# Contrabass clarinet in B flat

## Who it is for
Orchestras, clarinet choirs and studio players who already play a bass clarinet to low C. They need the same fingering an octave lower, in an instrument that one person can carry and set up.

## Business
- 20 instruments a year, to order.
- Factory cost at most €15,000, for a price near €30,000.

## Playing
- Goes down to written low C (about 29 Hz) at A = 442 Hz; every note within 15 cents.
- Can be tuned without tools, by at least 20 mm of tube length.
- Boehm fingering, with low C on the right thumb.
- Finger force: at most 3 N on the main keys, 6 N on keys that work several others.
- At most 0.3 mm of free play where one key works another.
- No closed hole may blow open at 6 kPa of breath pressure.
- Takes stock contrabass clarinet reeds, 20 mm wide and 88 mm long.

## Holding
- Played seated. The floor carries the weight and the player steadies it; it need not stand alone.
- Mouthpiece height can be set anywhere from 1,150 to 1,220 mm above the floor, measured upright.
- The floor support holds 150 N without slipping, with the instrument leaning up to 10°.
- The strap attachment takes 70 N.

## Carrying
- At most 6.5 kg ready to play.
- No section longer than 950 mm when packed.
- May be lifted fully assembled and held level by its two ends.

## Environment
- Warm, wet breath inside and hand sweat outside.
- Halls and vans from 5 to 35 °C, in dry and damp seasons, without keys binding.

**Design reasoning**

## What 29 Hz asks for
The reed end acts as closed, so low C needs a quarter wave: 346 / (4 × 29.2) = 2.96 m. With the bell beyond the last hole, the column comes to about 3.3 m. It must fold, and its holes lie too far apart for bare fingers. Every hole gets a padded cup, worked through a rod, except an open vent below the bell that tunes low C.

The load cases are:
- 150 N on the floor support, at a 10° lean;
- 70 N on the strap;
- the whole instrument held level by its ends;
- 6 kPa under closed pads.

## Where to fold, and in what
| Question | Choice | Alternative | Why it loses |
|---|---|---|---|
| Fold | One long body, a neck behind it, a bell in front | Short legs, about 1.1 m tall | Packs smaller, but spreads the main holes over two legs; about half their keys would need a bridge, each with its free play |
| Body | Rosewood, 52 mm outside, 33.9 mm bore | 36 × 1 mm metal tube | Saves almost no mass, and needs 18 more soldered chimneys and 80 more soldered posts |
| Sections | Two wooden joints | One joint | 1,454 mm against a limit of 950 |
| Key arms | Cut from plate | Investment cast | Dozens of shapes, each with its own wax die, for 20 sets a year |

The wood weighs π(26² − 16.95²) × 1,454 × 0.85 g/cm³ = 1.5 kg before drilling; the bare metal tube would weigh 1.4 kg. The 9 mm wooden wall takes pad seats and post threads directly. An ordinary post hole is 7 mm deep and leaves 2 mm to the bore.

Neck and bows are stock 36 × 1 mm tube with a 34 mm bore, so the step to the wood is only 0.05 mm a side. Both bends have a 64 mm radius. Of the 27 pads, 18 sit on the wood, two on the bottom bow and seven on the top bow and neck.

## The joint in the middle
Held level by its ends, the instrument bends its middle by about 76 N × 1.77 m / 8 = 16.8 N·m. The weakest wood there is the cork groove of the tenon, 39.2 mm outside. It sees 16,800 / 2,610 = 6.4 MPa, which is low for rosewood along the grain. This tenon is 30 mm long, against 22 mm at the ends. It bears on two metal rings in a metal-lined socket, so the cork only seals. A ring outside the socket keeps the wood from splitting.

Two ring braces tie the neck and the bell to the body. They unscrew for packing.

## Long rods that twist
The low D touchpiece lies 559 mm from its cup. With 1 N on the pad, the 5 mm rod carries 36 N·mm and winds up by 36 × 559 / (47,000 × 60) = 0.007 rad, or 0.25 mm at the pad. A solid 4 mm rod would give 0.6 mm. All rods on pivot screws are therefore 5 mm tube with a 1.6 mm wall.

Twist also decides how the low keys link. Each must close the low F pad as well. They press a crow's foot on the low F key close to where they are worked, so their own twist doesn't reach that pad. From E flat down to C sharp, each key also closes its neighbour through a regulating screw at the neighbour's cup.

A 595 mm rod grows about 0.11 mm more than the wood over 15 °C. Rods over 300 mm get 0.2 mm of end play, shorter ones 0.1 mm.

## Keys that cross a joint
Where a key drives one on another section, a pin on one rod only overlaps a finger on the next, and the sections pull apart freely. Each pin has a cone to lead it in and a plastic sleeve against noise. Nine nylon-tipped screws adjust the links where one key closes another's pad.

The large closed pads, such as G sharp, cover 22 mm holes. Breath pushes on them with 0.006 × 380 = 2.3 N, so they get two 1.6 mm needle springs each.

One thumb key presses two register rods through a seesaw. A link from the right third finger decides which vent opens.

## Peg, strap and tuning
The peg is 7 mm stainless steel. Fully out, it is 221 mm from floor to holder: 150 × sin 10° × 221 / 33.7 = 171 MPa, below the roughly 240 MPa yield of annealed 303. An M4 thumbscrew clamps it at any height. At a friction of 0.15 on two faces it must press with 500 N, which takes about 0.4 N·m.

The strap ring and the thumb rest's pillar are silver-brazed to one base plate, which four wood screws hold.

The crook slides in a honed sleeve: 35.85 mm in 35.9 mm, locked by a slit collar. The sleeve is long enough to carry the upper brace.

## Making twenty a year
| Pieces | Material | Process and what it asks |
|---|---|---|
| Body joints | Rosewood | Bored, turned, then milled; radial holes, flat seats |
| Neck, crook, top bow | Nickel silver | Drawn tube, annealed and filled for bending; one radius |
| Bottom bow | Brass | The same |
| Curved bell, branch | Brass, 0.6 mm | Two pressed halves, brazed; seam in the plane of the bend |
| Bell flare | Brass, 0.6 mm | Spun; round sections |
| Arms, levers, braces | Nickel silver plate | Laser cut, holes reamed, edges buffed; one thickness each |
| Rods | Nickel silver tube | Cut, ends faced and reamed |
| Posts, cups, sockets | Nickel silver | Turned; few sizes |
| Pivot screws, peg | Stainless 303 | Turned |
| Needle springs | Stainless 301 | Cut and bent |
| Mouthpiece | Bakelite | Turned, then milled; its 16 mm window leaves 2 mm rails under a 20 mm reed |

Bright metal is silver-plated after brazing, with threads, pivots and the tuning slide masked. Pads, reed, regulating screws, common screws, plastic sleeves and the rubber tip are bought.

## Order of assembly
1. Braze and plate the keys and the strap's base plate; solder and plate the neck and bell sections.
2. Fit liner, rings, corks and posts to the oiled wood.
3. Bed the pads, then hang the keys, inner ones first. Screw on the lifters that cross other keys, and set the regulating screws.
4. Join the sections and fit the ring braces.
5. Add peg, crook, mouthpiece and reed; test for leaks and pitch.

## Check against the brief
| Target | Verdict |
|---|---|
| Low C, 15 cents | Missed in part: low C is there, but a few notes are an estimated 20 to 35 cents off. Their holes need new sizes or places, to be worked out: undercutting at the play test only raises a note, and one from a wide hole by just a few cents |
| Tuning, 20 mm | Met: it draws out 140 mm, though past about 118 mm the collar's slit leaks, so a line turned round the slide comes into view at 110 mm to warn the player; only the first part is useful, and nothing stops the player at the line |
| Fingering | Met: the main, little-finger, throat and four side keys follow Boehm's layout, and the right thumb works low C |
| Finger force, 3 and 6 N | Missed in part: estimates are 3.8 N for the right third finger, 6.8 N for low D, 9 N for low C. The low keys and the register link need weaker springs, to be worked out; pads may then rise more slowly, the link must still hold the lower vent shut, and a test must show that 6 N seals the six pads of low C |
| Free play, 0.3 mm | Missed in part: 0.35 to 0.8 mm at the crow's foot, about 3 mm there for F sharp, 0.7 mm at the C sharp cup. The keys there need new strokes, worked out to match; F sharp may then open less |
| 6 kPa | To be tested |
| Stock reeds | Met: the mouthpiece seats a reed 20 mm wide and 90 − 2 = 88 mm long, its heel 2 mm clear of the shoulder |
| Mouthpiece height | Met: about 1,110 to 1,240 mm, from the bow just off the floor to the peg fully out |
| Peg, 150 N | To be tested: the peg itself holds, at 171 MPa; its grip and the holder's solder are not proved |
| Strap, 70 N | To be tested: 70 × 7 / 27 = 18 MPa on the ring's foot is high for soft solder under a lasting load, so the ring is silver-brazed to its plate; a straight pull puts about 35 N on each of the two screws beside it, and their hold in the wood is not proved |
| Mass, 6.5 kg | Missed: 7.7 kg, the price of full keywork in nickel silver. Will the buyer take 7.7 kg? Lighter rods would twist more |
| Packed length, 950 mm | Met: 841 mm, the lower joint with its levers and pins |
| Lifted by its ends | To be tested: the tenon sees only 6.4 MPa, but the socket and braces are not proved |
| Breath, sweat, climate | To be tested; the end play covers the temperature |
| Cost | Not costed; plate arms, one rod tube and six cup sizes serve it |

One more weak spot: the pads for three side keys, throat G sharp and throat A open only 2.5 to 3.7 mm, which may muffle those notes. These keys need longer strokes, to be settled before release.

Open points, not yet in the model below:
- These hold up its release: the holes, the springs and the key strokes.
- So does the buyer's answer on mass.

design.py (build123d, millimetres) builds the pieces and their assembly, and ends with product, the parts list, where each made piece names the folder of its shop programs. Its other words: bodies: what moves as one, the first standing still; joins: how the copies of a body hold; joints: a tree, each at 0 in the pose drawn; stops: copies that meet at the end of a range; followers: pushed along until they touch; springs: their two ends; order: each copy with the way it comes from, and how far; show: about six seconds of the product at work; stands: false if it is held, hung or bolted down; yearly: how many are made in a year; spec: the ratings, loads, sizes and flows of such a product. Part 1 of 3:

FILE: design.py
"""Contrabass clarinet in B flat: rosewood body, silver-plated neck, bell and keys.

The body stands on the z axis, the bell in front (+x), the neck behind it. Angles round a tube count from +x.
"""
from collections import defaultdict
from math import acos, asin, atan2, copysign, cos, degrees, hypot, radians, sin, sqrt, tan

from build123d import *


# Body
BORE, BODY_R = 33.9, 26
BODY_FOOT, BODY_JOINT, BODY_TOP = 184, 945, 1638
TENON_D, TENON_L, SOCKET_D = 41.6, 22, 42
MID_L, MID_SEAT, MID_D, LINER_D = 30, 40.4, 41.85, 43.4  # the middle tenon bears on two rings, in a lined socket
CORK_L, CORK_W, CORK_T, CORK_SINK, CORK_WRAP = 14, 13.8, 1.5, 1.2, 359.9  # squeezed by 0.1
LEAD, LEAD_L = 0.4, 1.5  # the bevel in the mouth of each socket
RING_L, RING_SEAT, RING_D = 13, 51, 53.6
PITCH, RELIEF = {3: 0.5, 4: 0.7, 5: 0.8}, 1.2  # ISO metric coarse; the groove behind a thread
BLIND, TAPPED = 7, 5.7  # depth of the holes for posts and screws
PILOT, WOOD_CLEAR, CLEAR = 1.5, 2.4, 3.2  # holes for 2.2 wood screws and for M3
SEAT, SEAT_RIM, SEAT_DROP = 21, 2, 1  # every pad seats this far from the bore's axis, on a rim in a recess
CHIMNEY = {3: 8, 4: 8, 8: 12, 10: 12, 16: 22}  # outside diameter by bore
PIP_D, PIP_L = 5, 10  # the upper register vent reaches into the bore, which tunes the throat B flat

# Metal tubes
TUBE_R, TUBE_WALL, BEND_R, SHEET, GAP = 18, 1, 64, 0.6, 0.05  # the bows are bent annealed and filled with pitch
SPAN = 2 * BEND_R
TOP_BEND, LOW_BEND, CROOK_BEND, CROOK_ANGLE = 1684, 146, 1185, 116
SOCKET_L, SOCKET_R, SOCKET_LAP = 36, 22.5, 12
FERRULE_L, NECK_JOINT, BRANCH_JOINT = 14, 1656, 177
SLEEVE_FOOT, SLEEVE_TOP, SLEEVE_LAP = 1195, 1358, 15
SLIDE_D, SLIDE_BORE = 35.85, 35.9  # the tuning slide is ground and its sleeve honed
SLIDE_MARK, MARK_W, MARK_DEPTH = 110, 0.4, 0.2  # a line that shows before the slide uncovers the collar's slit
COLLAR_L, COLLAR_R, COLLAR_FLAT, SLIT, SLIT_L = 15, 20.5, 19.5, 3, 30
RECEIVER_L, RECEIVER_LAP = 30, 8
BRANCH_TAPER, BAND_Z, BAND_L, BAND_R = 240, 495, 20, 24.5
BELL_VENT, BELL_VENT_R, BELL_VENT_Z = 10, 22, 400  # on the far side of the branch; it tunes low C to 29.2 Hz
SEAM = 0.3  # between the ends that meet inside a ferrule
BACK_X, BACK_Z, BACK_R = 99, 575, 560  # the bell's back is one arc
BELL = [(505, 0, 49), (565, 4, 60), (627, 12, 70), (673, 19, 79), (719, 28, 90), (769, 38, 104)]  # height at the back, tilt, diameter
FLARE = [(51.4, 0), (58.5, 18), (71.5, 31), (85, 36)]  # inside: radius, height
RIM_R, RIM_WIRE, RIM_WRAP, CAP_SWEEP, CAP_W = 86.75, 3.5, 359.9, 130, 22
BOW_HOLES = (24, -85)  # degrees from the middle of the bottom bow
GUARD_SPAN, GUARD_BOW, GUARD_H, GUARD_TAP = 50, 10, 22, 6

# Mouthpiece, along z from its shoulder; the reed lies toward +x
BEAK_L, BEAK_R, TAPER = 90, 19.5, 5
BEAK_START, TIP, TABLE, FACING, TIP_OPENING = 38, 1, 16, 40, 2.5
WINDOW_W, WINDOW_R, WINDOW_START, BEAK_WALL, CHAMBER = 16, 4.5, 38, 2.2, 48  # the baffle runs out into the chamber
REED_W, VAMP, TIP_R = 20, 42, 13
PLUG_D, PLUG_L = 35.7, 21
BANDS, BAND_W, BAND_SCREW = (11, 33), 6, 4.5
SADDLE, SADDLE_T, SADDLE_EYE = -7, 0.8, (22, 13)
THUMB_STUD = (3, PITCH[3], 11)
LUG_T, LUG_W, LUG_EYE, PADDLE = 4, 6, 3.2, 0.8  # PADDLE: a thumbscrew's thickness over its thread

# Braces, peg and rests
PLATE, HOOP_T = 2.5, 3
HOOP_X, HOOP_R, HOOP_BORE, EAR_X, EAR_Z, EAR_R = 67.6, 28, 46, 23, 25, 4.5
UPPER_HOOP, LOWER_HOOP = 1288, 612
FLANGE_L, FLANGE_T, FLANGE_SCREW, SLEEVE_R, BELL_FLANGE_R = 76, 1, 15, 18.8, 35
PEG_X, PEG_D, PEG_FOOT, PEG_TOP, PEG_STUD = -32, 7, 12, 251, (5, PITCH[5], 7)
HOLDER_Z, HOLDER_L, HOLDER_W, HOLDER_SCREW, PEG_SCREW = 151, 28, 16, 5, (4, PITCH[4], 8)
FOOT_D, TIP_H = 17, 3
REST_Z, REST_STEM, REST_DROP, PILLAR_R, PILLAR_H, SET_SCREW = 870, 5, 17, 5, 12.5, 6
STEM_L, STEM_FLAT, STEM_SINK = 32, (9, 28), 0.5
STRAP_Z, STRAP_H, STRAP_D, STRAP_EYE = 901, 7, 9, 5
BASE_W, BASE_END, BASE_T, BASE_SCREW = 21, 7, 1.2, 16  # one plate under the pillar and the ring

# Keywork
LANE, POST_H, BALL = 38, 12, 6.5  # rods lie in lanes 10 degrees apart, LANE from the bore's axis
POST_STUD = STUD_D, STUD_PITCH, STUD_L = 3.5, 0.8, 4.8  # No. 6-32 UNC, coarse enough for rosewood
POST_FOOT = [(BALL / 2, 0), (BALL / 2, 0.8), (2, 2.2)]
PIVOT_D, PIVOT_HOLE, PIVOT_SEAT = 2, 5, 2.5  # a ball is faced PIVOT_SEAT to each side
LOCK_R, LOCK_L, LOCK_T = 4, 6.5, 1
ROD_D, ROD_WALL = 5, 1.6  # drawn hinge tubing
END_PLAY, LONG_ROD = 0.1, 300  # longer rods get twice the play, for the wood's movement
PIVOT_L, PIVOT_STUD, PIVOT_HEAD, SLOT_W, SLOT_DEPTH = 9, (3, PITCH[3], 4.8), 1.4, 0.6, 0.7
ARM_T, ARM_W, HUB_D, PIN_D, LEFT_T = 2.5, 4, 7.5, 4, 4
PIN_CONE, SLEEVE_T, STRIP_L, STRIP_T = 3, 0.3, 6, 0.5  # keys meet on a plastic sleeve, a strip of cork or a nylon tip
PIN_R = PIN_D / 2 + SLEEVE_T
TIP_D, TIP_OUT, TIP_IN, HEX_KEY, HEX_DEPTH = 1.5, 0.75, 0.8, 1.5, 1.8  # set screw with nylon tip, M3
CUP_RIM, CUP_H, CUP_WALL, PAD_T = 1.5, 7, 0.8, 4
CUP_TOP, CUP_WELL = SEAT + CUP_H, 5  # a well behind the pad holds its shellac
NEEDLES = {"Needle spring": (1.2, 34), "Light spring": (1.2, 46), "Heavy spring": (1.6, 38)}  # wire; from post to catch
NEEDLE_HOLE = {1.2: 1.19, 1.6: 1.587}  # drills of 3/64 and 1/16 inch
NEEDLE_DROP, NEEDLE_ROOT, NEEDLE_FLAT, CATCH_Y = 6, 4.2, 1.5, 1.2
STALK = (5, 6, 37, 43)  # straight, radius, angle, straight
FOOT_ANGLE, CORK_D, KEY_CORK = 14, 4, 1
LIFT, SHORT_LIFT = 10, 8.5  # degrees that shut keys open
FEET = {"Catch": (), "Rest foot": (0,), "Lift foot": (LIFT,), "Short foot": (SHORT_LIFT,),
        "Double foot": (0, SHORT_LIFT)}  # the angles at which each stops its key
LOW_TOUCH, LINK_TOUCH, HIGH_TOUCH, TOP_TOUCH, OVER_TOUCH, LIFTER_R = 39, 46, 50, 53, 57, 47
ARMS = {LOW_TOUCH: "Touch arm", LINK_TOUCH: "Link arm", HIGH_TOUCH: "High arm", TOP_TOUCH: "Top arm", OVER_TOUCH: "Over arm"}
SPLAY, STALK_R = 35, 51.5  # the right little finger's spatulas are tilted square to their stroke
LITTLE_ARMS = {"Low F arm": (-40, 30, 12.8), "Low E arm": (-30, 40, 10), "Low E flat arm": (-20, 40, 8.9),
               "Low D arm": (-10, 40, 8.2), "F sharp arm": (30, 50, LIFT)}  # its key's lane, its reach, its key's travel
STUB_L, STUB_TILT, BAR_L, BAR_W, CRANK_KNEE = 10, 15, 32, 6, (13, 3)
SEESAW_R, SEESAW_ARMS, SHOULDER_D, SHOULDER_STUD = 43.5, (-16, 14), 4, (3, PITCH[3], LUG_T)
LINK_Z = ARM_T / 2 + LUG_EYE  # a regulating screw stands in a lug beside its arm
SPOT, SPOT_D, CROSS = 22, 8, 12  # a rocking lever's posts stand on spot faces, CROSS to each side
ROCK, HINGE_L = SPOT + POST_H, 2 * (CROSS + PIVOT_SEAT)
HINGE_BORE, HINGE_THREAD, HINGE_SLOT = 3.1, 5, 1
SIDE_TAIL, SIDE_HEAD, TOE = 55, 13, 10.4
# From the top touchpiece down (trill to B, trill to B flat, F sharp, E flat): length, offset on the hinge tube, travel
SIDE_LEVERS = {"Side lever": (60, -6, 4), "Side lever 80": (80, -2, 2.9), "Side lever 100": (100, 2, 2.4), "Side lever 120": (120, 6, 2.7)}
LEFT_LEVERS = {"Long lever": (153.5, 159, 20), "Bent lever": (175, 128, 38), "Short lever": (94, 113, 20)}  # tail; the head's length and height
ROCKER_CUP, ROCKER_TAIL, ROCKER_TRAVEL, LEFT_LEG, LEFT_STOP = 31, 17, 13.3, 60, 4
LEAF_T, LEAF_W, LEAF_ROOT, LEAF_L, LEAF_ANGLE = 0.3, 5, 4, 29, 7
SIDE_LANE, LEFT_LANE, CROW_LANE, ROCKER_Z, BRIDGE_Z, VENT_X, THROAT_X = -80, 48, -75, 1114, 1587, -80, -55
GUIDE_T, GUIDE_EAR, GUIDE_EAR_T, GUIDE_D, CRADLE_D, CRADLE_LIFT = 5, 18, 2.5, 5.2, 6, 0.4
PLATE_D, SPATULA, TOUCH_T, TOUCH_EDGE = 16, (18, 9), 3, 2
SOLDERED_POSTS = {"Socket post": POST_H, "Bow post": 16, "Neck post": LANE - TUBE_R, "Bend post": 18.8,
                  "Brace post": TUBE_R + POST_H - PLATE / 2, "Ring post": LANE - RING_D / 2, "Throat post": LANE - SOCKET_R}

UP = (Align.CENTER, Align.CENTER, Align.MIN)
DOWN = (Align.CENTER, Align.CENTER, Align.MAX)
BODY, NECK, BRANCH = Pos(0, 0), Pos(-SPAN, 0), Pos(SPAN, 0)
FLIP = Rot(180, 0, 0)
holes = defaultdict(lambda: defaultdict(list))  # by piece, then by kind and size: the places of the holes that the keywork asks for


def polar(r, angle):
    return Vector(r * cos(radians(angle)), r * sin(radians(angle)))


def radial(r, angle, z, tube=BODY):
    """A place on a tube, with z pointing away from its axis and x down along it."""
    return tube * Pos(0, 0, z) * Rot(0, 0, angle) * Pos(r, 0, 0) * Rot(0, 90, 0)


def spot(place, *point):
    return (place * Pos(*point)).position


def turned(*corners):
    """A turned body from its outline, as (radius, z)."""
    with BuildPart() as body:
        with BuildSketch(Plane.XZ):
            Polygon(*corners, align=None)
        revolve(axis=Axis.Z)
    return body.part


def bar(*points, width=ARM_W):
    """Sketches a round-ended bar from point to point."""
    for a, b in zip(points, points[1:]):
        SlotCenterPoint((Vector(a) + Vector(b)) / 2, b, width)


def eye(at, pin=ROD_D):
    """Sketches a hub with a brazing gap round its rod or pin."""
    with Locations(at):
        Circle(pin / 2 + (HUB_D - ROD_D) / 2)
        Circle(pin / 2 + GAP, mode=Mode.SUBTRACT)


def root_d(d, pitch):
    return d - 2 * round(0.7 * pitch, 1)


def stud(d, pitch, length):
    """Outline of a thread below z = 0, with its chamfer and relief"""
    r, root = d / 2, root_d(d, pitch) / 2
    return [(0, -length), (root, -length), (r, r - root - length), (r, -RELIEF), (root, -RELIEF), (root, 0)]


def pierce(piece):
    """Cuts the tone holes, seats and screw holes of that piece."""
    for (kind, size), where in holes[piece].items():
        with Locations(where):
            if kind == "tone":
                add(recess(*size), mode=Mode.SUBTRACT)
                Cylinder(size[1] / 2, SEAT, align=DOWN, mode=Mode.SUBTRACT)
            elif kind == "spot":
                Cylinder(size / 2, BODY_R - SPOT, align=UP, mode=Mode.SUBTRACT)
            elif kind == "chimney":
                Cylinder(size / 2, SEAT, align=DOWN, mode=Mode.SUBTRACT)
            else:
                Cylinder(size / 2, 2 * BLIND, mode=Mode.SUBTRACT)


def recess_radii(cup, d):
    return d / 2 + SEAT_RIM, cup / 2 + 1.5


def recess(cup, d):
    rim, wide = recess_radii(cup, d)
    return turned((0, 0), (rim, 0), (rim, -SEAT_DROP), (wide, -SEAT_DROP), (wide, BODY_R), (0, BODY_R))


# ---- Wooden body

def tenon(d, length, z, way, land_d=None):
    """Outline of a corked tenon, from its shoulder at z."""
    r, groove, land = (land_d or d) / 2, d / 2 - CORK_SINK, (length - CORK_L) / 2
    steps = [(r, 0), (r, land), (groove, land), (groove, land + CORK_L), (r, land + CORK_L), (r, length)]
    return [(r, z + way * s) for r, s in steps]


def mouth(r, z):
    """Outline of a socket's bevelled mouth, inward."""
    return [(r + LEAD, z), (r, z - LEAD_L)]


def lower_blank():
    top, socket = BODY_JOINT - BODY_FOOT, LINER_D / 2 + GAP
    return turned((BORE / 2, -TENON_L), *tenon(TENON_D, TENON_L, 0, -1)[::-1], (BODY_R, 0), (BODY_R, top - RING_L),
                  (RING_SEAT / 2, top - RING_L), (RING_SEAT / 2, top), (socket, top), (socket, top - MID_L), (BORE / 2, top - MID_L))


def upper_blank():
    top = BODY_TOP - BODY_JOINT
    return turned((BORE / 2, -MID_L), *tenon(TENON_D, MID_L, 0, -1, MID_SEAT)[::-1], (BODY_R, 0), (BODY_R, top),
                  *tenon(TENON_D, TENON_L, top, 1), (BORE / 2, top + TENON_L))


def make_lower_joint():
    with BuildPart() as joint:
        add(lower_blank())
        pierce("Lower joint")
    return joint.part


def make_upper_joint():
    with BuildPart() as joint:
        add(upper_blank())
        pierce("Upper joint")
    return joint.part


def make_tenon_cork(d):
    """A strip wrapped round the groove of a tenon, its ends glued together; the socket squeezes it"""
    with BuildPart() as cork:
        with BuildSketch(Plane.XZ.rotated((0, 0, -CORK_WRAP / 2))):
            with Locations((d / 2 - CORK_SINK + CORK_T / 2, 0)):
                Rectangle(CORK_T, CORK_W)
        revolve(axis=Axis.Z, revolution_arc=CORK_WRAP)
    return cork.part


def ring(bore, d, length, edge=0.3):
    with BuildPart() as part:
        Cylinder(d / 2, length, align=UP)
        chamfer(part.edges().filter_by(GeomType.CIRCLE), edge)
        Hole(bore / 2)
    return part.part


def make_joint_ring():
    return ring(RING_SEAT + 2 * GAP, RING_D, RING_L)


def make_tenon_ring():
    return ring(MID_SEAT + 2 * GAP, MID_D, (MID_L - CORK_L) / 2)


def make_socket_liner():
    return turned((SOCKET_D / 2, 0), (LINER_D / 2, 0), (LINER_D / 2, MID_L), *mouth(SOCKET_D / 2, MID_L))


# ---- Neck, bows and bell

def beaded(r, length, bead=0.8):
    """Outline of a socket with a bead at each end."""
    end = [(r + bead - 0.4, 0), (r + bead, 0.6), (r + bead, 1.8), (r, 3)]
    return end + [(x, length - z) for x, z in end[::-1]]


def make_bow_socket():
    """The tube is soldered in below; the tenon comes in from above."""
    lap, land = TUBE_R + GAP, SOCKET_L - TENON_L
    return turned((lap, 0), *beaded(SOCKET_R, SOCKET_L), *mouth(SOCKET_D / 2, SOCKET_L), (SOCKET_D / 2, land), (BORE / 2, land),
                  (BORE / 2, SOCKET_LAP), (lap, SOCKET_LAP))


def make_mouthpiece_socket():
    return turned((TUBE_R + GAP, 0), *beaded(BEAK_R, RECEIVER_L), *mouth(TUBE_R + GAP, RECEIVER_L))


def make_ferrule(length):
    return ring(2 * (TUBE_R + GAP), 2 * SLEEVE_R, length)


def make_bell_band():
    return ring(2 * (BAND_R + GAP), 2 * (BAND_R + 1), BAND_L)


def round_bend(radius, angle):
    return Pos(radius, 0, 0) * Rot(0, angle, 0) * Pos(-radius, 0, 0)


def bent(first, radius, angle, last, d, wall=0):
    """Wire or tube that runs up z to the origin, bends toward +x and runs on."""
    with BuildPart() as stock:
        with BuildLine():
            Line((0, 0, -first), (0, 0, 0))
            arc = ThreePointArc([spot(round_bend(radius, a), 0, 0, 0) for a in (0, angle / 2, angle)])
            Line(arc @ 1, arc @ 1 + (arc % 1) * last)
        with BuildSketch(Plane.XY.offset(-first)):
            Circle(d / 2)
            if wall:
                Circle(d / 2 - wall, mode=Mode.SUBTRACT)
        sweep()
    return stock.part


TUBE = (2 * TUBE_R, TUBE_WALL)
TOP_BOW = (TOP_BEND - NECK_JOINT, BEND_R, 180, TOP_BEND - BODY_TOP - SOCKET_L + SOCKET_LAP)
LOW_BOW = (BODY_FOOT - SOCKET_L + SOCKET_LAP - LOW_BEND, BEND_R, 180, BRANCH_JOINT - LOW_BEND)
CROOK = (SLEEVE_TOP - SLEEVE_LAP - CROOK_BEND, BEND_R, CROOK_ANGLE, RECEIVER_LAP)
SLIDE_L = SLEEVE_TOP - SLEEVE_LAP - SLEEVE_FOOT
NECK_L = NECK_JOINT - SLEEVE_TOP + SLEEVE_LAP


def make_top_bow():
    with BuildPart() as bow:
        add(bent(*TOP_BOW, *TUBE))
        pierce("Top bow")
    return bow.part


def make_bottom_bow():
    with BuildPart() as bow:
        add(bent(*LOW_BOW, *TUBE))
        pierce("Bottom bow")
    return bow.part


def make_bow_cap():
    """Guards the outside of a bow from dents; drawn about the middle of the bend."""
    with BuildPart() as cap:
        with BuildSketch(Plane.YZ.rotated((0, -CAP_SWEEP / 2, 0))):
            with Locations((0, BEND_R)):
                Circle(TUBE_R + SHEET)
                Circle(TUBE_R, mode=Mode.SUBTRACT)
                Rectangle(CAP_W, 2 * TUBE_R, align=(Align.CENTER, Align.MIN), mode=Mode.INTERSECT)
        revolve(axis=Axis.Y, revolution_arc=CAP_SWEEP)
    return cap.part


def make_crook():
    """Its long leg is the tuning slide."""
    with BuildPart() as crook:
        add(bent(*CROOK, *TUBE))
        with BuildSketch(Plane.XY.offset(-CROOK[0])):
            Circle(TUBE_R + 1)
            Circle(SLIDE_D / 2, mode=Mode.SUBTRACT)
        extrude(amount=SLIDE_L, mode=Mode.SUBTRACT)
        with BuildSketch(Plane.XY.offset(SLIDE_L - CROOK[0] - SLIDE_MARK)):
            Circle(TUBE_R + 1)
            Circle(SLIDE_D / 2 - MARK_DEPTH, mode=Mode.SUBTRACT)
        extrude(amount=MARK_W, mode=Mode.SUBTRACT)
    return crook.part


def make_neck_tube():
    with BuildPart() as tube:
        Cylinder(TUBE_R, NECK_L, align=UP)
        Hole(TUBE_R - TUBE_WALL)
        pierce("Neck tube")
    return tube.part


def sleeve_blank(stock=0):
    bore, lap, top = SLIDE_BORE / 2 - stock, TUBE_R + GAP, SLEEVE_TOP - SLEEVE_FOOT
    return turned((bore, 0), (COLLAR_R - 0.5, 0), (COLLAR_R, 0.5), (COLLAR_R, COLLAR_L - 2), (SLEEVE_R, COLLAR_L),
                  (SLEEVE_R, top), (lap, top), (lap, SLIDE_L), (bore, SLIDE_L))


def make_tuning_sleeve():
    """The collar is slit, and has a flat for its lugs."""
    with BuildPart() as sleeve:
        add(sleeve_blank())
        with Locations((COLLAR_FLAT + 5, 0, 0)):
            Box(10, 20, COLLAR_L, align=UP, mode=Mode.SUBTRACT)
        with BuildSketch(Plane.YZ):
            SlotOverall(2 * SLIT_L, SLIT, rotation=90)
        extrude(amount=COLLAR_R, mode=Mode.SUBTRACT)
    return sleeve.part


def make_chimney(bore):
    """A tone hole's wall on a metal tube; z = 0 is the pad's seat, and the tube runs along x"""
    d = CHIMNEY[bore]
    with BuildPart() as chimney:
        Cylinder(d / 2 - GAP, SEAT, align=DOWN)
        Hole(bore / 2)
        with Locations((0, 0, -SEAT)):
            Cylinder(TUBE_R - TUBE_WALL, 2 * d, rotation=(0, 90, 0), mode=Mode.SUBTRACT)
    return chimney.part


def make_register_pip(bore):
    r, wall = CHIMNEY[bore] / 2 - GAP, TUBE_R - TUBE_WALL - SEAT - 0.5
    return turned((bore / 2, 0), (r, 0), (r, wall), (PIP_D / 2, wall), (PIP_D / 2, -PIP_L), (bore / 2, -PIP_L))


def branch_line(inset=0.0, past=0.0):
    """Outline of the bell branch, as (radius, z)."""
    rows = [(TUBE_R, BRANCH_JOINT + SEAM - past), (TUBE_R, BRANCH_TAPER), (BAND_R, BAND_Z - BAND_L / 2), (BAND_R, BAND_Z - SEAM + past)]
    return [(r - inset, z - BRANCH_JOINT) for r, z in rows]


def make_branch_half(vented=False):
    with BuildPart() as half:
        with BuildSketch(Plane.XZ):
            Polygon(*branch_line(), *branch_line(SHEET)[::-1], align=None)
        revolve(axis=Axis.Z, revolution_arc=180)
        if vented:
            with Locations(radial(BELL_VENT_R, 90, BELL_VENT_Z - BRANCH_JOINT)):
                Cylinder(BELL_VENT / 2, BAND_R, mode=Mode.SUBTRACT)
    return half.part


def bell_back(z):
    return BACK_X + BACK_R - sqrt(BACK_R ** 2 - (z - BACK_Z) ** 2)


def bell_section(z, tilt, d):
    """The middle of a round section, from the middle of the band."""
    return Pos(bell_back(z) - bell_back(BELL[0][0]) - BAND_R, 0, z - BAND_Z) * Rot(0, tilt, 0) * Pos(d / 2, 0, 0)

def make_bell_half(side):
    with BuildPart() as half:
        for z, tilt, d in BELL:
            with BuildSketch(bell_section(z, tilt, d)):
                Circle(d / 2)
                Circle(d / 2 - SHEET, mode=Mode.SUBTRACT)
                split(bisect_by=Plane.XZ.rotated((0, 0, 90 + 90 * side)))
        spigot = half.pending_faces[0]
        loft()
        extrude(spigot, BAND_L / 2, dir=(0, 0, -1))
    return half.part


def make_bell_flare():
    with BuildPart() as flare:
        with BuildSketch(Plane.XZ):
            with BuildLine():
                inside = Spline(*FLARE)
                outside = Spline(*[inside @ (k / 6) + (inside % (k / 6)).rotate(Axis.Z, -90) * SHEET for k in range(7)])
                Line(inside @ 0, outside @ 0)
                Line(inside @ 1, outside @ 1)
            make_face()
        revolve(axis=Axis.Z)
        split(bisect_by=Plane.XY)
    return flare.part


def make_rim_wire():
    with BuildPart() as wire:
        Torus(RIM_R, RIM_WIRE / 2, major_angle=RIM_WRAP)
    return wire.part

def make_key_guard():
    """Screwed to two pillars, and bowed toward +y between them."""
    ends = [(side * GUARD_SPAN / 2, 0) for side in (-1, 1)]
    with BuildPart() as guard:
        with BuildSketch():
            SlotArc(Edge.make_three_point_arc(ends[0], (0, GUARD_BOW), ends[1]), 3)
            with Locations(*ends):
                Circle(BALL / 2)
                Circle(CLEAR / 2, mode=Mode.SUBTRACT)
        extrude(amount=PLATE)
    return guard.part


def make_guard_pillar():
    floor = GUARD_H - GUARD_TAP
    return turned((0, 0), *POST_FOOT, (2, floor - 3), (2.75, floor - 1.5), (2.75, GUARD_H), (1.5, GUARD_H), (1.5, floor), (0, floor))


# ---- Mouthpiece

def beak_r(z):
    return BEAK_R - z * tan(radians(TAPER))


def table(z):
    return TABLE - z * tan(radians(TAPER))


TIP_X = table(BEAK_L) - TIP_OPENING
BEAK_ANGLE = degrees(atan2(TIP_X - TIP + beak_r(BEAK_START), BEAK_L - BEAK_START))
# The window's floor lies parallel to the beak: x runs toward the tip, z out through the window
BAFFLE = Pos(TIP_X - TIP, 0, BEAK_L) * Rot(0, 90 + BEAK_ANGLE, 0) * Rot(0, 0, 180) * Pos(0, 0, BEAK_WALL)
WINDOW_L = -spot(BAFFLE.inverse(), table(WINDOW_START), 0, WINDOW_START).X


def mouthpiece_blank():
    return turned((14, -PLUG_L), *tenon(PLUG_D, PLUG_L, 0, -1)[::-1], (BEAK_R, 0), (beak_r(VAMP), VAMP),
                  (TIP_R, BEAK_L), (0, BEAK_L), (0, CHAMBER), (10, CHAMBER))


def make_mouthpiece():
    with BuildPart() as piece:
        add(mouthpiece_blank())
        with BuildSketch(Plane.XZ):  # table and facing curve; beak
            with BuildLine():
                flat = Line((TABLE, 0), (table(BEAK_L - FACING), BEAK_L - FACING))
                TangentArc(flat @ 1, (TIP_X, BEAK_L), tangent=flat % 1)
                Polyline((TIP_X, BEAK_L), (BEAK_R, BEAK_L), (TABLE + 5, 5 * tan(radians(TAPER))), (TABLE, 0))
            make_face()
            Polygon((TIP_X - TIP, BEAK_L), (-BEAK_R, BEAK_L), (-beak_r(BEAK_START), BEAK_START), align=None)
        extrude(amount=BEAK_R, both=True, mode=Mode.SUBTRACT)
        with BuildSketch(BAFFLE):
            RectangleRounded(2 * WINDOW_L, WINDOW_W, WINDOW_R)
        extrude(amount=30, mode=Mode.SUBTRACT)
    return piece.part


def make_reed():
    """Its bark completes the mouthpiece's cone"""
    with BuildPart() as reed:
        add(mouthpiece_blank())
        with BuildSketch(Plane.XZ):
            Polygon((table(2), 2), (BEAK_R, 2), (beak_r(VAMP), VAMP), (table(BEAK_L) + 0.3, BEAK_L),
                    (table(BEAK_L), BEAK_L), align=None)
        extrude(amount=REED_W / 2, both=True, mode=Mode.INTERSECT)
    return reed.part


def band_r(z):
    return round(beak_r(z) + 1.9, 1)


def ligature_blank(lugs=0):
    (a, b), half = BANDS, BAND_W / 2
    outside = [(band_r(a), a - half), (band_r(a), a + half), (band_r(b), b - half), (band_r(b), b + half)]
    outside = [(r + lugs, z) for r, z in outside]
    thin = b - half - 2
    saddle = [(beak_r(a + half) + SADDLE_T, a + half), (beak_r(thin) + SADDLE_T, thin), (beak_r(thin) + SADDLE_T, b - half)]
    return turned((beak_r(a - half), a - half), *outside[:2], *saddle, *outside[2:], (beak_r(b + half), b + half))


def band_outline(z):
    with BuildSketch() as band:
        Circle(band_r(z))
        with Locations((band_r(z), 0)):
            RectangleRounded(2 * BAND_SCREW + LUG_W, 2 * LUG_T + SLIT, 1.5)
        fillet(band.vertices().group_by(Axis.X)[0], 3.2)
    return band.sketch


def band_screw(z):
    return Pos(band_r(z) + BAND_SCREW, LUG_T + SLIT / 2, z) * Rot(-90, 0, 0)


def make_ligature():
    """Two slit bands, joined by a pierced saddle; cut from solid with their lugs"""
    middle, between = sum(BANDS) / 2, BANDS[1] - BANDS[0] - BAND_W
    with BuildPart() as ligature:
        add(ligature_blank())
        for z in BANDS:
            with BuildSketch(Plane.XY.offset(z)):
                add(band_outline(z))
                Circle(band_r(z) - 1, mode=Mode.SUBTRACT)
            extrude(amount=BAND_W / 2, both=True)
            with Locations(band_screw(z)):
                Cylinder(1.5, 4 * LUG_T, align=DOWN, mode=Mode.SUBTRACT)
                Cylinder(CLEAR / 2, LUG_T + 1, align=DOWN, mode=Mode.SUBTRACT)
        with Locations((SADDLE + BEAK_R, 0, middle)):
            Box(2 * BEAK_R, 50, between, mode=Mode.SUBTRACT)
        with Locations((BEAK_R, 0, middle)):
            Box(BEAK_R, SLIT, 50, mode=Mode.SUBTRACT)
        with BuildSketch(Plane.YZ):
            with Locations((0, middle)):
                SlotOverall(*SADDLE_EYE)
        extrude(amount=-2 * BEAK_R, mode=Mode.SUBTRACT)
    return ligature.part


def make_lug(hole):
    """The screw runs along z; the foot lies toward -x."""
    with BuildPart() as lug:
        with BuildSketch():
            Circle(LUG_W / 2)
            Rectangle(LUG_EYE, LUG_W, align=(Align.MAX, Align.CENTER))
            Circle(hole / 2, mode=Mode.SUBTRACT)
        extrude(amount=LUG_T)
    return lug.part


def thumbscrew_blank(d, pitch, length):
    collar, head = d / 2 + 1, 1.5 * d + 0.5
    return turned(*stud(d, pitch, length), (collar, 0), (collar, d), (head - 0.5, d + 1.5), (head, d + 2.5), (head, 2 * d + 1.5),
                  (head - 0.5, 2 * d + 2.5), (collar, 2 * d + 4), (0, 2 * d + 4))


def make_thumbscrew(d, pitch, length):
    """Its head is milled to a flat paddle."""
    with BuildPart() as screw:
        add(thumbscrew_blank(d, pitch, length))
        with Locations(*[(0, side * (5 + PADDLE * d / 2), d) for side in (-1, 1)]):
            Box(20, 10, 20, align=UP, mode=Mode.SUBTRACT)
    return screw.part


# ---- Braces, peg and rests

def make_bow_brace():
    """From the socket (x = 0 is its axis, y = 0 the start of the bend) to the other leg."""
    near, far = SOCKET_R, SPAN - TUBE_R
    with BuildPart() as brace:
        with BuildSketch():
            with BuildLine():
                ThreePointArc((near + 3, 12), (62, 36), (far - 3, 2))
                Polyline((far - 3, 2), (far, 2), (far, 11), (107, 20), (95, 37), (70, 47), (98, 60),
                         (far, 56), (far, 92), (far - 2, 92))
                RadiusArc((far - 2, 92), (98, 75), 28)
                Polyline((98, 75), (near + 3, 34), (near, 34), (near, 12), (near + 3, 12))
            make_face()
        extrude(amount=PLATE / 2, both=True)
    return brace.part


def make_ring_brace():
    with BuildPart() as brace:
        with BuildSketch():
            Circle(HOOP_R)
            for x in (-EAR_X, EAR_X):
                bar((x, EAR_Z), (-x, -EAR_Z), width=2 * EAR_R)
            Circle(HOOP_BORE / 2, mode=Mode.SUBTRACT)
            with GridLocations(2 * EAR_X, 2 * EAR_Z, 2, 2):
                Circle(1.5, mode=Mode.SUBTRACT)
        extrude(amount=HOOP_T)
    return brace.part


def make_brace_foot(on_bell=False):
    """Two ears that carry a ring brace, drawn from the ring's middle."""
    tall = EAR_Z + 8
    base = [((bell_back(LOWER_HOOP + y) - HOOP_X if on_bell else HOOP_X - BODY_R) - FLANGE_T, y) for y in (-tall, 0, tall)]
    with BuildPart() as foot:
        with BuildSketch():
            with BuildLine():
                ThreePointArc(*base) if on_bell else Line(base[0], base[2])
                Polyline(base[2], (base[2][0] - 2, tall), (EAR_X + 2, EAR_Z + 2), (EAR_X, EAR_Z - 3))
                ThreePointArc((EAR_X, EAR_Z - 3), (base[1][0] - 3, 0), (EAR_X, 3 - EAR_Z))
                Polyline((EAR_X, 3 - EAR_Z), (EAR_X + 2, -EAR_Z - 2), (base[0][0] - 2, -tall), base[0])
            make_face()
            with Locations((EAR_X, EAR_Z), (EAR_X, -EAR_Z)):
                Circle(EAR_R)
                Circle(CLEAR / 2, mode=Mode.SUBTRACT)
        extrude(amount=HOOP_T / 2, both=True)
    return foot.part


def flange_outline(r):
    wide, long = 0.48 * r, FLANGE_L / 2
    return [(2, long), (-2, long), (-wide, 2), (-wide, -2), (-2, -long), (2, -long), (wide, -2), (wide, 2)]


FLANGE_SCREWS = [(side * FLANGE_SCREW, 0) for side in (-1, 1)]  # as (angle, z)
BASE_Z, BASE_SPAN = (REST_Z + STRAP_Z) / 2, STRAP_Z - REST_Z
BASE_SCREWS = [(side * BASE_SCREW, z - BASE_Z) for side in (-1, 1) for z in (REST_Z, STRAP_Z)]


def base_outline():
    wide, long = BASE_W / 2, BASE_SPAN / 2 + BASE_END
    half = [(wide - 4, -long), (wide, 4 - long), (wide, long - 4), (wide - 4, long)]
    return half + [(-y, -z) for y, z in half]


def rolled(outline, r, t, screws=()):
    """A plate rolled to a tube of radius r."""
    with BuildPart() as plate:
        Cylinder(r + t, FLANGE_L)
        Hole(r)
        with BuildSketch(Plane.YZ):
            Polygon(*outline, align=None)
        extrude(amount=2 * r, mode=Mode.INTERSECT)
        for angle, z in screws:
            with Locations(radial(r, angle, z)):
                Cylinder(WOOD_CLEAR / 2, 4, mode=Mode.SUBTRACT)
    return plate.part


def make_flange(r, screws=()):
    return rolled(flange_outline(r), r, FLANGE_T, screws)


def make_base_plate():
    return rolled(base_outline(), BODY_R, BASE_T, BASE_SCREWS)


def bell_saddle(r):
    """A stretch of the bell's back; z = 0 is the height of the ring brace."""
    sweep = 12
    with BuildPart() as saddle:
        with BuildSketch(Plane.XY.rotated((0, degrees(asin((LOWER_HOOP - BACK_Z) / BACK_R)) - sweep / 2, 0))):
            with Locations((BELL_FLANGE_R - BACK_R, 0)):
                Circle(r)
        revolve(axis=Axis.Y, revolution_arc=sweep)
    return Pos(BACK_X + BACK_R, 0, BACK_Z - LOWER_HOOP) * saddle.part


def make_bell_flange():
    """Spreads the foot's load over the thin wall, and bridges its seam"""
    with BuildPart() as flange:
        add(bell_saddle(BELL_FLANGE_R + FLANGE_T))
        add(bell_saddle(BELL_FLANGE_R), mode=Mode.SUBTRACT)
        with BuildSketch(Plane.YZ):
            Polygon(*flange_outline(BELL_FLANGE_R), align=None)
        extrude(amount=BACK_X + BELL_FLANGE_R, mode=Mode.INTERSECT)
    return flange.part


def make_peg_holder():
    """Soldered to the bow's socket, which lies toward +x."""
    with BuildPart() as holder:
        with BuildSketch():
            with Locations((3, 0)):
                RectangleRounded(19, HOLDER_W, 4)
            with Locations((-PEG_X, 0)):
                Circle(SOCKET_R, mode=Mode.SUBTRACT)
            Circle(PEG_D / 2 + GAP, mode=Mode.SUBTRACT)
        extrude(amount=HOLDER_L)
        with Locations(radial(0, -90, HOLDER_SCREW)):
            Cylinder(2, HOLDER_W, align=UP, mode=Mode.SUBTRACT)
    return holder.part


def make_peg():
    r, top = PEG_D / 2, PEG_TOP - PEG_FOOT
    with BuildPart() as peg:
        add(turned(*stud(*PEG_STUD), (r, 0), (r, top), (0, top)))
        fillet(peg.edges().sort_by(Axis.Z)[-1], 3)
    return peg.part


def make_peg_foot():
    with BuildPart() as foot:
        Cylinder(FOOT_D / 2, PEG_FOOT - TIP_H, align=UP)
        fillet(foot.edges().sort_by(Axis.Z)[-1], 4)
        Hole(2.5)
    return foot.part


def make_rubber_tip():
    with BuildPart() as tip:
        Cone(5.9, 7, TIP_H, align=DOWN)
    return tip.part


def pillar_blank():
    return turned((0, 0), (PILLAR_R, 0), (PILLAR_R, PILLAR_H - 1), (PILLAR_R - 1, PILLAR_H), (0, PILLAR_H))


def make_rest_pillar():
    """The thumb rest's stem slides in it, under a set screw."""
    with BuildPart() as pillar:
        add(pillar_blank())
        with Locations((0, 0, REST_STEM)):
            Cylinder(PIN_D / 2 + GAP, 10, rotation=(0, 90, 0), mode=Mode.SUBTRACT)
            Cylinder(1.5, PILLAR_H, align=UP, mode=Mode.SUBTRACT)
    return pillar.part


def make_rest_stem():
    """The set screw bears on its flat, which keeps it from turning and ends its travel."""
    with BuildPart() as stem:
        Cylinder(PIN_D / 2, STEM_L, align=UP)
        with Locations((PIN_D - STEM_SINK, 0, STEM_FLAT[0])):
            Box(PIN_D, PIN_D, STEM_FLAT[1] - STEM_FLAT[0], align=UP, mode=Mode.SUBTRACT)
    return stem.part


def make_thumb_rest():
    with BuildPart() as rest:
        with BuildSketch():
            with Locations((4.5, 0)):
                RectangleRounded(17, 20, 7)
            Circle(PIN_D / 2 + GAP, mode=Mode.SUBTRACT)
        extrude(amount=ARM_T)
    return rest.part


def make_set_screw():
    return turned((0, -SET_SCREW), (1.15, -SET_SCREW), (1.5, 0.35 - SET_SCREW), (1.5, 0), (0, 0))


def make_regulating_screw():
    with BuildPart() as screw:
        with Locations((0, 0, TIP_OUT)):
            Cylinder(1.5, SET_SCREW - TIP_OUT, align=UP)
        chamfer(screw.edges().filter_by(GeomType.CIRCLE), 0.3)
        add(make_nylon_tip(), mode=Mode.SUBTRACT)
        with BuildSketch(Plane.XY.offset(SET_SCREW)):
            RegularPolygon(HEX_KEY / 2, 6, major_radius=False)
        extrude(amount=-HEX_DEPTH, mode=Mode.SUBTRACT)
    return screw.part


def make_nylon_tip():
    return turned((0, 0), (TIP_D / 2 - 0.1, 0), (TIP_D / 2, 0.1), (TIP_D / 2, TIP_OUT + TIP_IN), (0, TIP_OUT + TIP_IN))


def strap_blank():
    return post_blank(STRAP_H, False, STRAP_D)


def make_strap_ring():
    """A post whose ball is milled flat and drilled."""
    with BuildPart() as strap_ring:
        add(strap_blank())
        with Locations(*[(0, side * (ARM_T + STRAP_D) / 2, STRAP_H - STRAP_D / 2) for side in (-1, 1)]):
            Box(2 * STRAP_D, STRAP_D, STRAP_D, align=UP, mode=Mode.SUBTRACT)
        with Locations((0, 0, STRAP_H)):
            Cylinder(STRAP_EYE / 2, STRAP_D, rotation=(90, 0, 0), mode=Mode.SUBTRACT)
    return strap_ring.part


def make_pan_screw(d, length, head, high):
    with BuildPart() as screw:
        Cylinder(head / 2, high, align=UP)
        fillet(screw.edges().sort_by(Axis.Z)[-1], high / 2)
        Cylinder(d / 2, length, align=DOWN)
        with Locations((0, 0, high)):
            for turn in (0, 90):
                Box(d, d / 5, high, rotation=(0, 0, turn), mode=Mode.SUBTRACT)
    return screw.part


# ---- Posts, pivots and springs

def post_blank(height, screwed, ball=BALL):
    neck, top = Vector(2, height - sqrt((ball / 2) ** 2 - 2 ** 2)), (0, height + ball / 2)
    with BuildPart() as post:
        with BuildSketch(Plane.XZ):
            with BuildLine():
                Polyline(top, *(stud(*POST_STUD) if screwed else [(0, 0)]), *POST_FOOT, neck)
                RadiusArc(neck, top, -ball / 2)
            make_face()
        revolve(axis=Axis.Z)
    return post.part


def make_post(height=POST_H, screwed=False, eye_d=3, wire=1.2, locked=False):
    """The ball is tapped M3, or drilled clear for a hinge rod; the stem is drilled for a needle spring.

    A screwed post is first bedded tight in its own hole, numbered, and scribed along its rod. It is faced and drilled to
    that line, so that it comes tight in line again. Flats on its foot take a lock plate
    """
    with BuildPart() as post:
        add(post_blank(height, screwed))
        with Locations(*[(side * (PIVOT_SEAT + 1), 0, z) for side in (-1, 1) for z in ((0, height) if locked else (height,))]):
            Box(2, BALL, BALL, mode=Mode.SUBTRACT)
        for z, d in ((height, eye_d), (height - NEEDLE_DROP, NEEDLE_HOLE[wire])):
            with Locations((0, 0, z)):
                Cylinder(d / 2, 2 * BALL, rotation=(0, 90, 0), mode=Mode.SUBTRACT)
    return post.part


def make_lock_plate():
    """Drops over a sprung post and is screwed to the wood, so that the spring can't turn the post"""
    with BuildPart() as plate:
        with BuildSketch():
            Circle(LOCK_R)
            bar((0, 0), (LOCK_L, 0), width=4.6)
            with Locations((LOCK_L, 0)):
                Circle(WOOD_CLEAR / 2, mode=Mode.SUBTRACT)
        extrude(amount=LOCK_T)
        with BuildSketch():
            Circle(BALL / 2 + GAP)
            Rectangle(2 * PIVOT_SEAT + GAP, 2 * BALL, mode=Mode.INTERSECT)
        extrude(amount=LOCK_T, mode=Mode.SUBTRACT)
    return plate.part


def pivot_blank():
    pilot = PIVOT_D / 2 - 0.025
    return turned((0, -PIVOT_L), (pilot - 0.2, -PIVOT_L), (pilot, 0.2 - PIVOT_L), (pilot, -PIVOT_STUD[2]),
                  *stud(*PIVOT_STUD)[2:], (2, 0), (2, PIVOT_HEAD), (0, PIVOT_HEAD))


def make_pivot_screw():
    """M3, set with thread lock, with a pilot on which the rod turns"""
    with BuildPart() as screw:
        add(pivot_blank())
        with Locations((0, 0, PIVOT_HEAD)):
            Box(5, SLOT_W, SLOT_DEPTH, align=DOWN, mode=Mode.SUBTRACT)
    return screw.part


SHOULDER_L = ARM_T + 0.2


def shoulder_blank():
    r = SHOULDER_D / 2 - 0.025
    return turned(*stud(*SHOULDER_STUD), (r, 0), (r, SHOULDER_L), (3, SHOULDER_L), (3, SHOULDER_L + PIVOT_HEAD), (0, SHOULDER_L + PIVOT_HEAD))


def make_shoulder_screw():
    with BuildPart() as screw:
        add(shoulder_blank())
        with Locations((0, 0, SHOULDER_L + PIVOT_HEAD)):
            Box(7, SLOT_W, SLOT_DEPTH, align=DOWN, mode=Mode.SUBTRACT)
    return screw.part


def hinge_rod_blank():
    return turned((0, -HINGE_L), (1.1, -HINGE_L), (1.5, 0.4 - HINGE_L), (1.5, -0.2), (1.3, 0), (0, 0))


def make_hinge_rod():
    """Passes through one post and a lever's tube, and screws into the other post up to its shank"""
    with BuildPart() as rod:
        add(hinge_rod_blank())
        Box(5, HINGE_SLOT, SLOT_DEPTH, align=DOWN, mode=Mode.SUBTRACT)
    return rod.part


def rod_end(span):
    """From the middle of a post to the end of its rod."""
    return PIVOT_SEAT + (END_PLAY if span > LONG_ROD else END_PLAY / 2)


def make_hinge_tube():
    with BuildPart() as tube:
        Cylinder(ROD_D / 2, 2 * (CROSS - rod_end(2 * CROSS)), align=UP)
        Hole(HINGE_BORE / 2)
    return tube.part


def needle_bend(kind):
    """Radius and angle of the bow that lays a needle against its catch."""
    d, reach = NEEDLES[kind]
    radius = round((reach - 3) ** 2 / (2 * CATCH_Y - d), -1)
    return radius, round(degrees((reach - 3) / radius), 1)


def make_needle(kind):
    """It bows toward +x against its key's catch."""
    d = NEEDLES[kind][0]
    with BuildPart() as needle:
        add(bent(NEEDLE_ROOT, *needle_bend(kind), 2.5, d))
        with BuildSketch(Plane.XY.offset(-NEEDLE_ROOT)):
            Circle(d / 2)
        with BuildSketch(Plane.XY.offset(-NEEDLE_ROOT - 1.2 * d)):
            Rectangle(0.4 * d, 1.96 * d)
        flat = needle.pending_faces[1]
        loft()
        extrude(flat, NEEDLE_FLAT, dir=(0, 0, -1))
    return needle.part


def make_leaf_spring():
    """Screwed down at the origin; it rises toward +x."""
    with BuildPart() as leaf:
        with BuildSketch(Plane.XZ):
            root, tip = Vector(LEAF_ROOT, 0), polar(LEAF_L, LEAF_ANGLE)
            under = [Vector(-LEAF_ROOT, 0), root, root + tip]
            Polygon(*under, *[p + Vector(0, LEAF_T) for p in under[::-1]], align=None)
        extrude(amount=LEAF_W / 2, both=True)
        Hole(WOOD_CLEAR / 2)
    return leaf.part


def cradle_blank():
    return turned(*stud(*POST_STUD), *POST_FOOT, (2, 6.5), (BALL / 2, 8), (BALL / 2, POST_H - 1), (0, POST_H - 1))


def make_cradle():
    """Keeps one long rod from being pushed in."""
    with BuildPart() as cradle:
        add(cradle_blank())
        with Locations((0, 0, POST_H + CRADLE_LIFT)):
            Cylinder(CRADLE_D / 2, 2 * BALL, rotation=(0, 90, 0), mode=Mode.SUBTRACT)
    return cradle.part


def make_rod_guide(rods):
    """A comb that holds down the rods in the lanes 0, 10, ... against the push of their pads; it is screwed on by its ear."""
    last, ear, teeth, top = 10 * rods - 4.5, BODY_R + GUIDE_EAR_T, LANE + 0.7, LANE + 5
    with BuildPart() as guide:
        with BuildSketch():
            with BuildLine():
                CenterArc((0, 0), BODY_R, -GUIDE_EAR - 8, GUIDE_EAR + 1)
                Line(polar(BODY_R, -7), polar(teeth, -5))
                CenterArc((0, 0), teeth, -5, 5 + last)
                Line(polar(teeth, last), polar(top, last))
                CenterArc((0, 0), top, -10, 10 + last)
                flat = [Vector(ear, y).rotate(Axis.Z, -GUIDE_EAR) for y in (-4, 3)]
                Polyline(polar(BODY_R, -GUIDE_EAR - 8), *flat, polar(top, -10))
            make_face()
            with PolarLocations(LANE, rods, angular_range=10 * rods):
                Circle(GUIDE_D / 2, mode=Mode.SUBTRACT)
        extrude(amount=GUIDE_T / 2, both=True)
        with Locations(radial(BODY_R, -GUIDE_EAR, 0)):
            Cylinder(WOOD_CLEAR / 2, 8, mode=Mode.SUBTRACT)
    return guide.part

# ---- Parts of keys. Arms are drawn across the body, with the cup or touchpiece on +x and the rod "reach" degrees round.

def make_rod(span):
    """For posts that stand span apart."""
    length = span - 2 * rod_end(span)
    with BuildPart() as rod:
        Cylinder(ROD_D / 2, length, align=UP)
        Hole(ROD_D / 2 - ROD_WALL)
        with Locations((0, 0, 0), (0, 0, length)):
            Cylinder(PIVOT_D / 2, 2 * PIVOT_HOLE, mode=Mode.SUBTRACT)
    return rod.part


def make_pin(length):
    """Its cone leads it past the finger of the next section."""
    return turned((0, 0), (PIN_D / 2, 0), (PIN_D / 2, length - PIN_CONE), (0.75, length), (0, length))


def make_sleeve(length):
    with BuildPart() as sleeve:
        Cylinder(PIN_D / 2 + SLEEVE_T, length, align=UP)
        Hole(PIN_D / 2 + 0.02)
    return sleeve.part


def make_bent_stalk():
    return bent(*STALK, PIN_D)


def arch(reach, radius, last):
    """Sketches an arm that leaves its rod and arches over the lanes beside it."""
    start = reach - 4
    bar(polar(LANE, reach), polar(radius, start))
    SlotArc(Edge.make_three_point_arc(*[polar(radius, a) for a in (start, (start + last) / 2, last)]), ARM_W)
    return polar(radius, last)

def make_cup_arm(reach):
    level = CUP_TOP + ARM_W / 2
    with BuildPart() as arm:
        with BuildSketch():
            start = arch(reach, 43, 25 if reach < 60 else 42) if reach > 30 else polar(LANE, reach)
            bar(start, (level, 6 if reach < 60 else 15), (level, -5 if reach < 60 else -10))
            eye(polar(LANE, reach))
        extrude(amount=ARM_T / 2, both=True)
    return arm.part


def make_touch_arm(reach, height=LOW_TOUCH):
    """Its end lies at that height, and carries a touchpiece or a regulating screw; it clears the rods below when pressed."""
    level = height - ARM_W / 2
    with BuildPart() as arm:
        with BuildSketch():
            start = arch(reach, 41.5 + reach / 13, 25) if reach > 30 else polar(LANE, reach)
            bar(start, (level, 10), (level, -3))
            eye(polar(LANE, reach))
        extrude(amount=ARM_T / 2, both=True)
    return arm.part


def little_seat(reach):
    """Where a spatula lies on its arm, with x out of its face."""
    return Pos(46 + reach / 5, 0) * Rot(0, 0, SPLAY)


def make_little_arm(name):
    """All but the low F key's end in a heel, which lies level on the crow's foot with the pads shut"""
    lane, reach, travel = LITTLE_ARMS[name]
    rod = polar(LANE, reach)
    at_rest = Pos(rod) * Rot(0, 0, travel) * Pos(-rod) * Rot(0, 0, CROW_LANE - lane + reach)
    seat = [spot(little_seat(reach), -ARM_W / 2, y) for y in (10, -4)]
    with BuildPart() as arm:
        with BuildSketch():
            if name == "Low F arm":
                bar(rod, *seat)
            else:
                bar(arch(reach, 38 + reach / 5, 25), *seat, *[spot(at_rest, LINK_TOUCH - ARM_W / 2, y) for y in (5.5, 1.5)])
            eye(rod)
        extrude(amount=ARM_T / 2, both=True)
    return arm.part


def make_stalk_arm(reach):
    """Carries a pin, on which a spatula stands among the others."""
    with BuildPart() as arm:
        with BuildSketch():
            eye(arch(reach, STALK_R, 0), PIN_D)
            eye(polar(LANE, reach))
        extrude(amount=ARM_T / 2, both=True)
    return arm.part


def stub_seat(reach):
    return Pos(polar(LANE, reach)) * Rot(0, 0, reach - STUB_TILT)


def make_lifter(reach, screwed=False):
    """A lever or a pin lifts it from below. One that crosses other keys sits astride its rod, screwed to a stub."""
    with BuildPart() as arm:
        with BuildSketch():
            arch(reach, LIFTER_R, 0)
            if screwed:
                bar(polar(LANE, reach), spot(stub_seat(reach), STUB_L, 0), width=LUG_W)
            eye(polar(LANE, reach))
            if screwed:
                with Locations(stub_seat(reach)):
                    Rectangle(HUB_D, 2 * HUB_D, align=(Align.MAX, Align.CENTER), mode=Mode.SUBTRACT)
                    with Locations((STUB_L, 0)):
                        Circle(CLEAR / 2, mode=Mode.SUBTRACT)
        extrude(amount=ARM_T / 2, both=True)
    return arm.part


def make_stub(hole=3):
    with BuildPart() as stub:
        with BuildSketch():
            bar((0, 0), (STUB_L, 0), width=LUG_W)
            eye((0, 0))
            if hole:
                with Locations((STUB_L, 0)):
                    Circle(hole / 2, mode=Mode.SUBTRACT)
        extrude(amount=ARM_T / 2, both=True)
    return stub.part


def make_bridge_bar():
    """Runs down the body from a cup's arm, so that two regulating screws can bear on one key."""
    with BuildPart() as bridge:
        with BuildSketch():
            RectangleRounded(BAR_L, BAR_W, 1, align=(Align.MIN, Align.CENTER))
        extrude(amount=ARM_T)
    return bridge.part


def make_finger(length):
    with BuildPart() as arm:
        with BuildSketch():
            bar((0, 0), (length, 0))
            eye((0, 0))
        extrude(amount=ARM_T / 2, both=True)
    return arm.part


def make_crank(length, *knee):
    """A finger with an eye for a pin; a knee takes it round the next key."""
    with BuildPart() as arm:
        with BuildSketch():
            bar((0, 0), *knee, (length, 0))
            eye((0, 0))
            eye((length, 0), PIN_D)
        extrude(amount=ARM_T / 2, both=True)
    return arm.part


def sole(stop):
    """Where a foot's cork meets the body, seen from the rod: at rest (0), or once the key has turned so far."""
    return Rot(0, 0, -stop) * Pos(-LANE, 0) * Rot(0, 0, FOOT_ANGLE if stop else -FOOT_ANGLE) * Pos(BODY_R, 0)


def make_foot(kind):
    """The catch for the needle spring, and the legs that stop the key"""
    catch = Vector(-NEEDLE_DROP - 0.5, CATCH_Y + 1)
    with BuildPart() as foot:
        with BuildSketch():
            bar((0, catch.Y), catch, width=2)
            for stop in FEET[kind]:
                width = 3 if stop else 2
                bar((-2.5, 2) if stop else (-2, -1.2), spot(sole(stop), KEY_CORK + width / 2 + 0.3, 0), width=width)
                with Locations(sole(stop) * Pos(KEY_CORK + 1, 0)):
                    Rectangle(2, 3.6)
            eye((0, 0))
        extrude(amount=ARM_T / 2, both=True)
    return foot.part


def make_key_cork():
    with BuildPart() as cork:
        Cylinder(CORK_D / 2, KEY_CORK, align=UP)
    return cork.part


def make_cork_strip():
    with BuildPart() as cork:
        Box(STRIP_L, ARM_T, STRIP_T, align=UP)
    return cork.part


def cup_side(d):
    """The height at which a cup's side ends and its crown begins."""
    return CUP_H - 1.6 - d / 50


def make_cup(d):
    """z = 0 is the seat of the tone hole."""
    r, inner = d / 2, d / 2 - CUP_WALL
    return turned((inner, CUP_RIM), (r, CUP_RIM), (r, cup_side(d)), (inner, cup_side(d) + CUP_WALL), (3 + d / 20, CUP_H), (0, CUP_H),
                  (0, CUP_WELL), (d / 4, CUP_WELL), (d / 4, PAD_T), (inner, PAD_T))


def make_pad(cup):
    """Leather over felt and card; levelled on shellac while it is warm, and clamped until the seat has sunk into it"""
    with BuildPart() as pad:
        Cylinder(cup / 2 - 1, PAD_T, align=UP)
    return pad.part


def make_finger_plate():
    with BuildPart() as plate:
        Cylinder(PLATE_D / 2, TOUCH_T, align=UP)
        fillet(plate.edges().sort_by(Axis.Z)[-1], TOUCH_EDGE)
    return plate.part


def make_spatula():
    with BuildPart() as spatula:
        with BuildSketch():
            SlotOverall(*SPATULA)
        extrude(amount=TOUCH_T)
        fillet(spatula.edges().group_by(Axis.Z)[-1], TOUCH_EDGE)
    return spatula.part


# Rocking levers are drawn about their pivot, with x up the body and y away from it

def lever_sole(x, turn=0.0, offset=0):
    """Where a lever's cork meets the body once the lever has turned so far; offset: from the middle of the hinge tube."""
    aside = max(abs(offset) - CORK_D / 2, 0)
    return Rot(0, 0, -turn) * Pos(x, sqrt(BODY_R ** 2 - aside ** 2) - ROCK) * Rot(0, 0, 90)


def lever_leg(top, place):
    bar(top, spot(place, KEY_CORK + 1.7, 0), width=3)
    with Locations(place * Pos(KEY_CORK + 1, 0)):
        Rectangle(2, 4)


def toe(x, y):
    """Sketches a toe that rises from y to its strip of cork."""
    with Locations((x, y)):
        Rectangle(STRIP_L, TOE - STRIP_T - y, align=(Align.CENTER, Align.MIN))


def side_soles(name):
    touch, offset, travel = SIDE_LEVERS[name]
    return lever_sole(44, 0, offset), lever_sole(4 - touch, travel, offset)


def make_side_lever(name):
    touch, soles = SIDE_LEVERS[name][0], side_soles(name)
    with BuildPart() as lever:
        with BuildSketch():
            bar((-touch, SIDE_HEAD - 2), (-touch, 4.5), (-55, 4.5), (-36, 7.2), (0, 7.2), (12, 5.2), (33, 5.2),
                (40, 2.5), (47, 2.5), (SIDE_TAIL - 1, 6.5))
            toe(SIDE_TAIL, 5.5)
            with Locations((-touch, SIDE_HEAD - 1)):
                Rectangle(6, 2)
            lever_leg((44, 2.5), soles[0])
            lever_leg((4 - touch, 4.5), soles[1])
            bar((0, 0), (0, 7.2))
            eye((0, 0))
        extrude(amount=ARM_T / 2, both=True)
    return lever.part


def left_soles(name):
    """The second takes the finger's excess force."""
    offset = 0 if name == "Short lever" else LEFT_T
    return lever_sole(12 - LEFT_LEVERS[name][0], 0, offset), lever_sole(LEFT_LEG, -LEFT_STOP, offset)
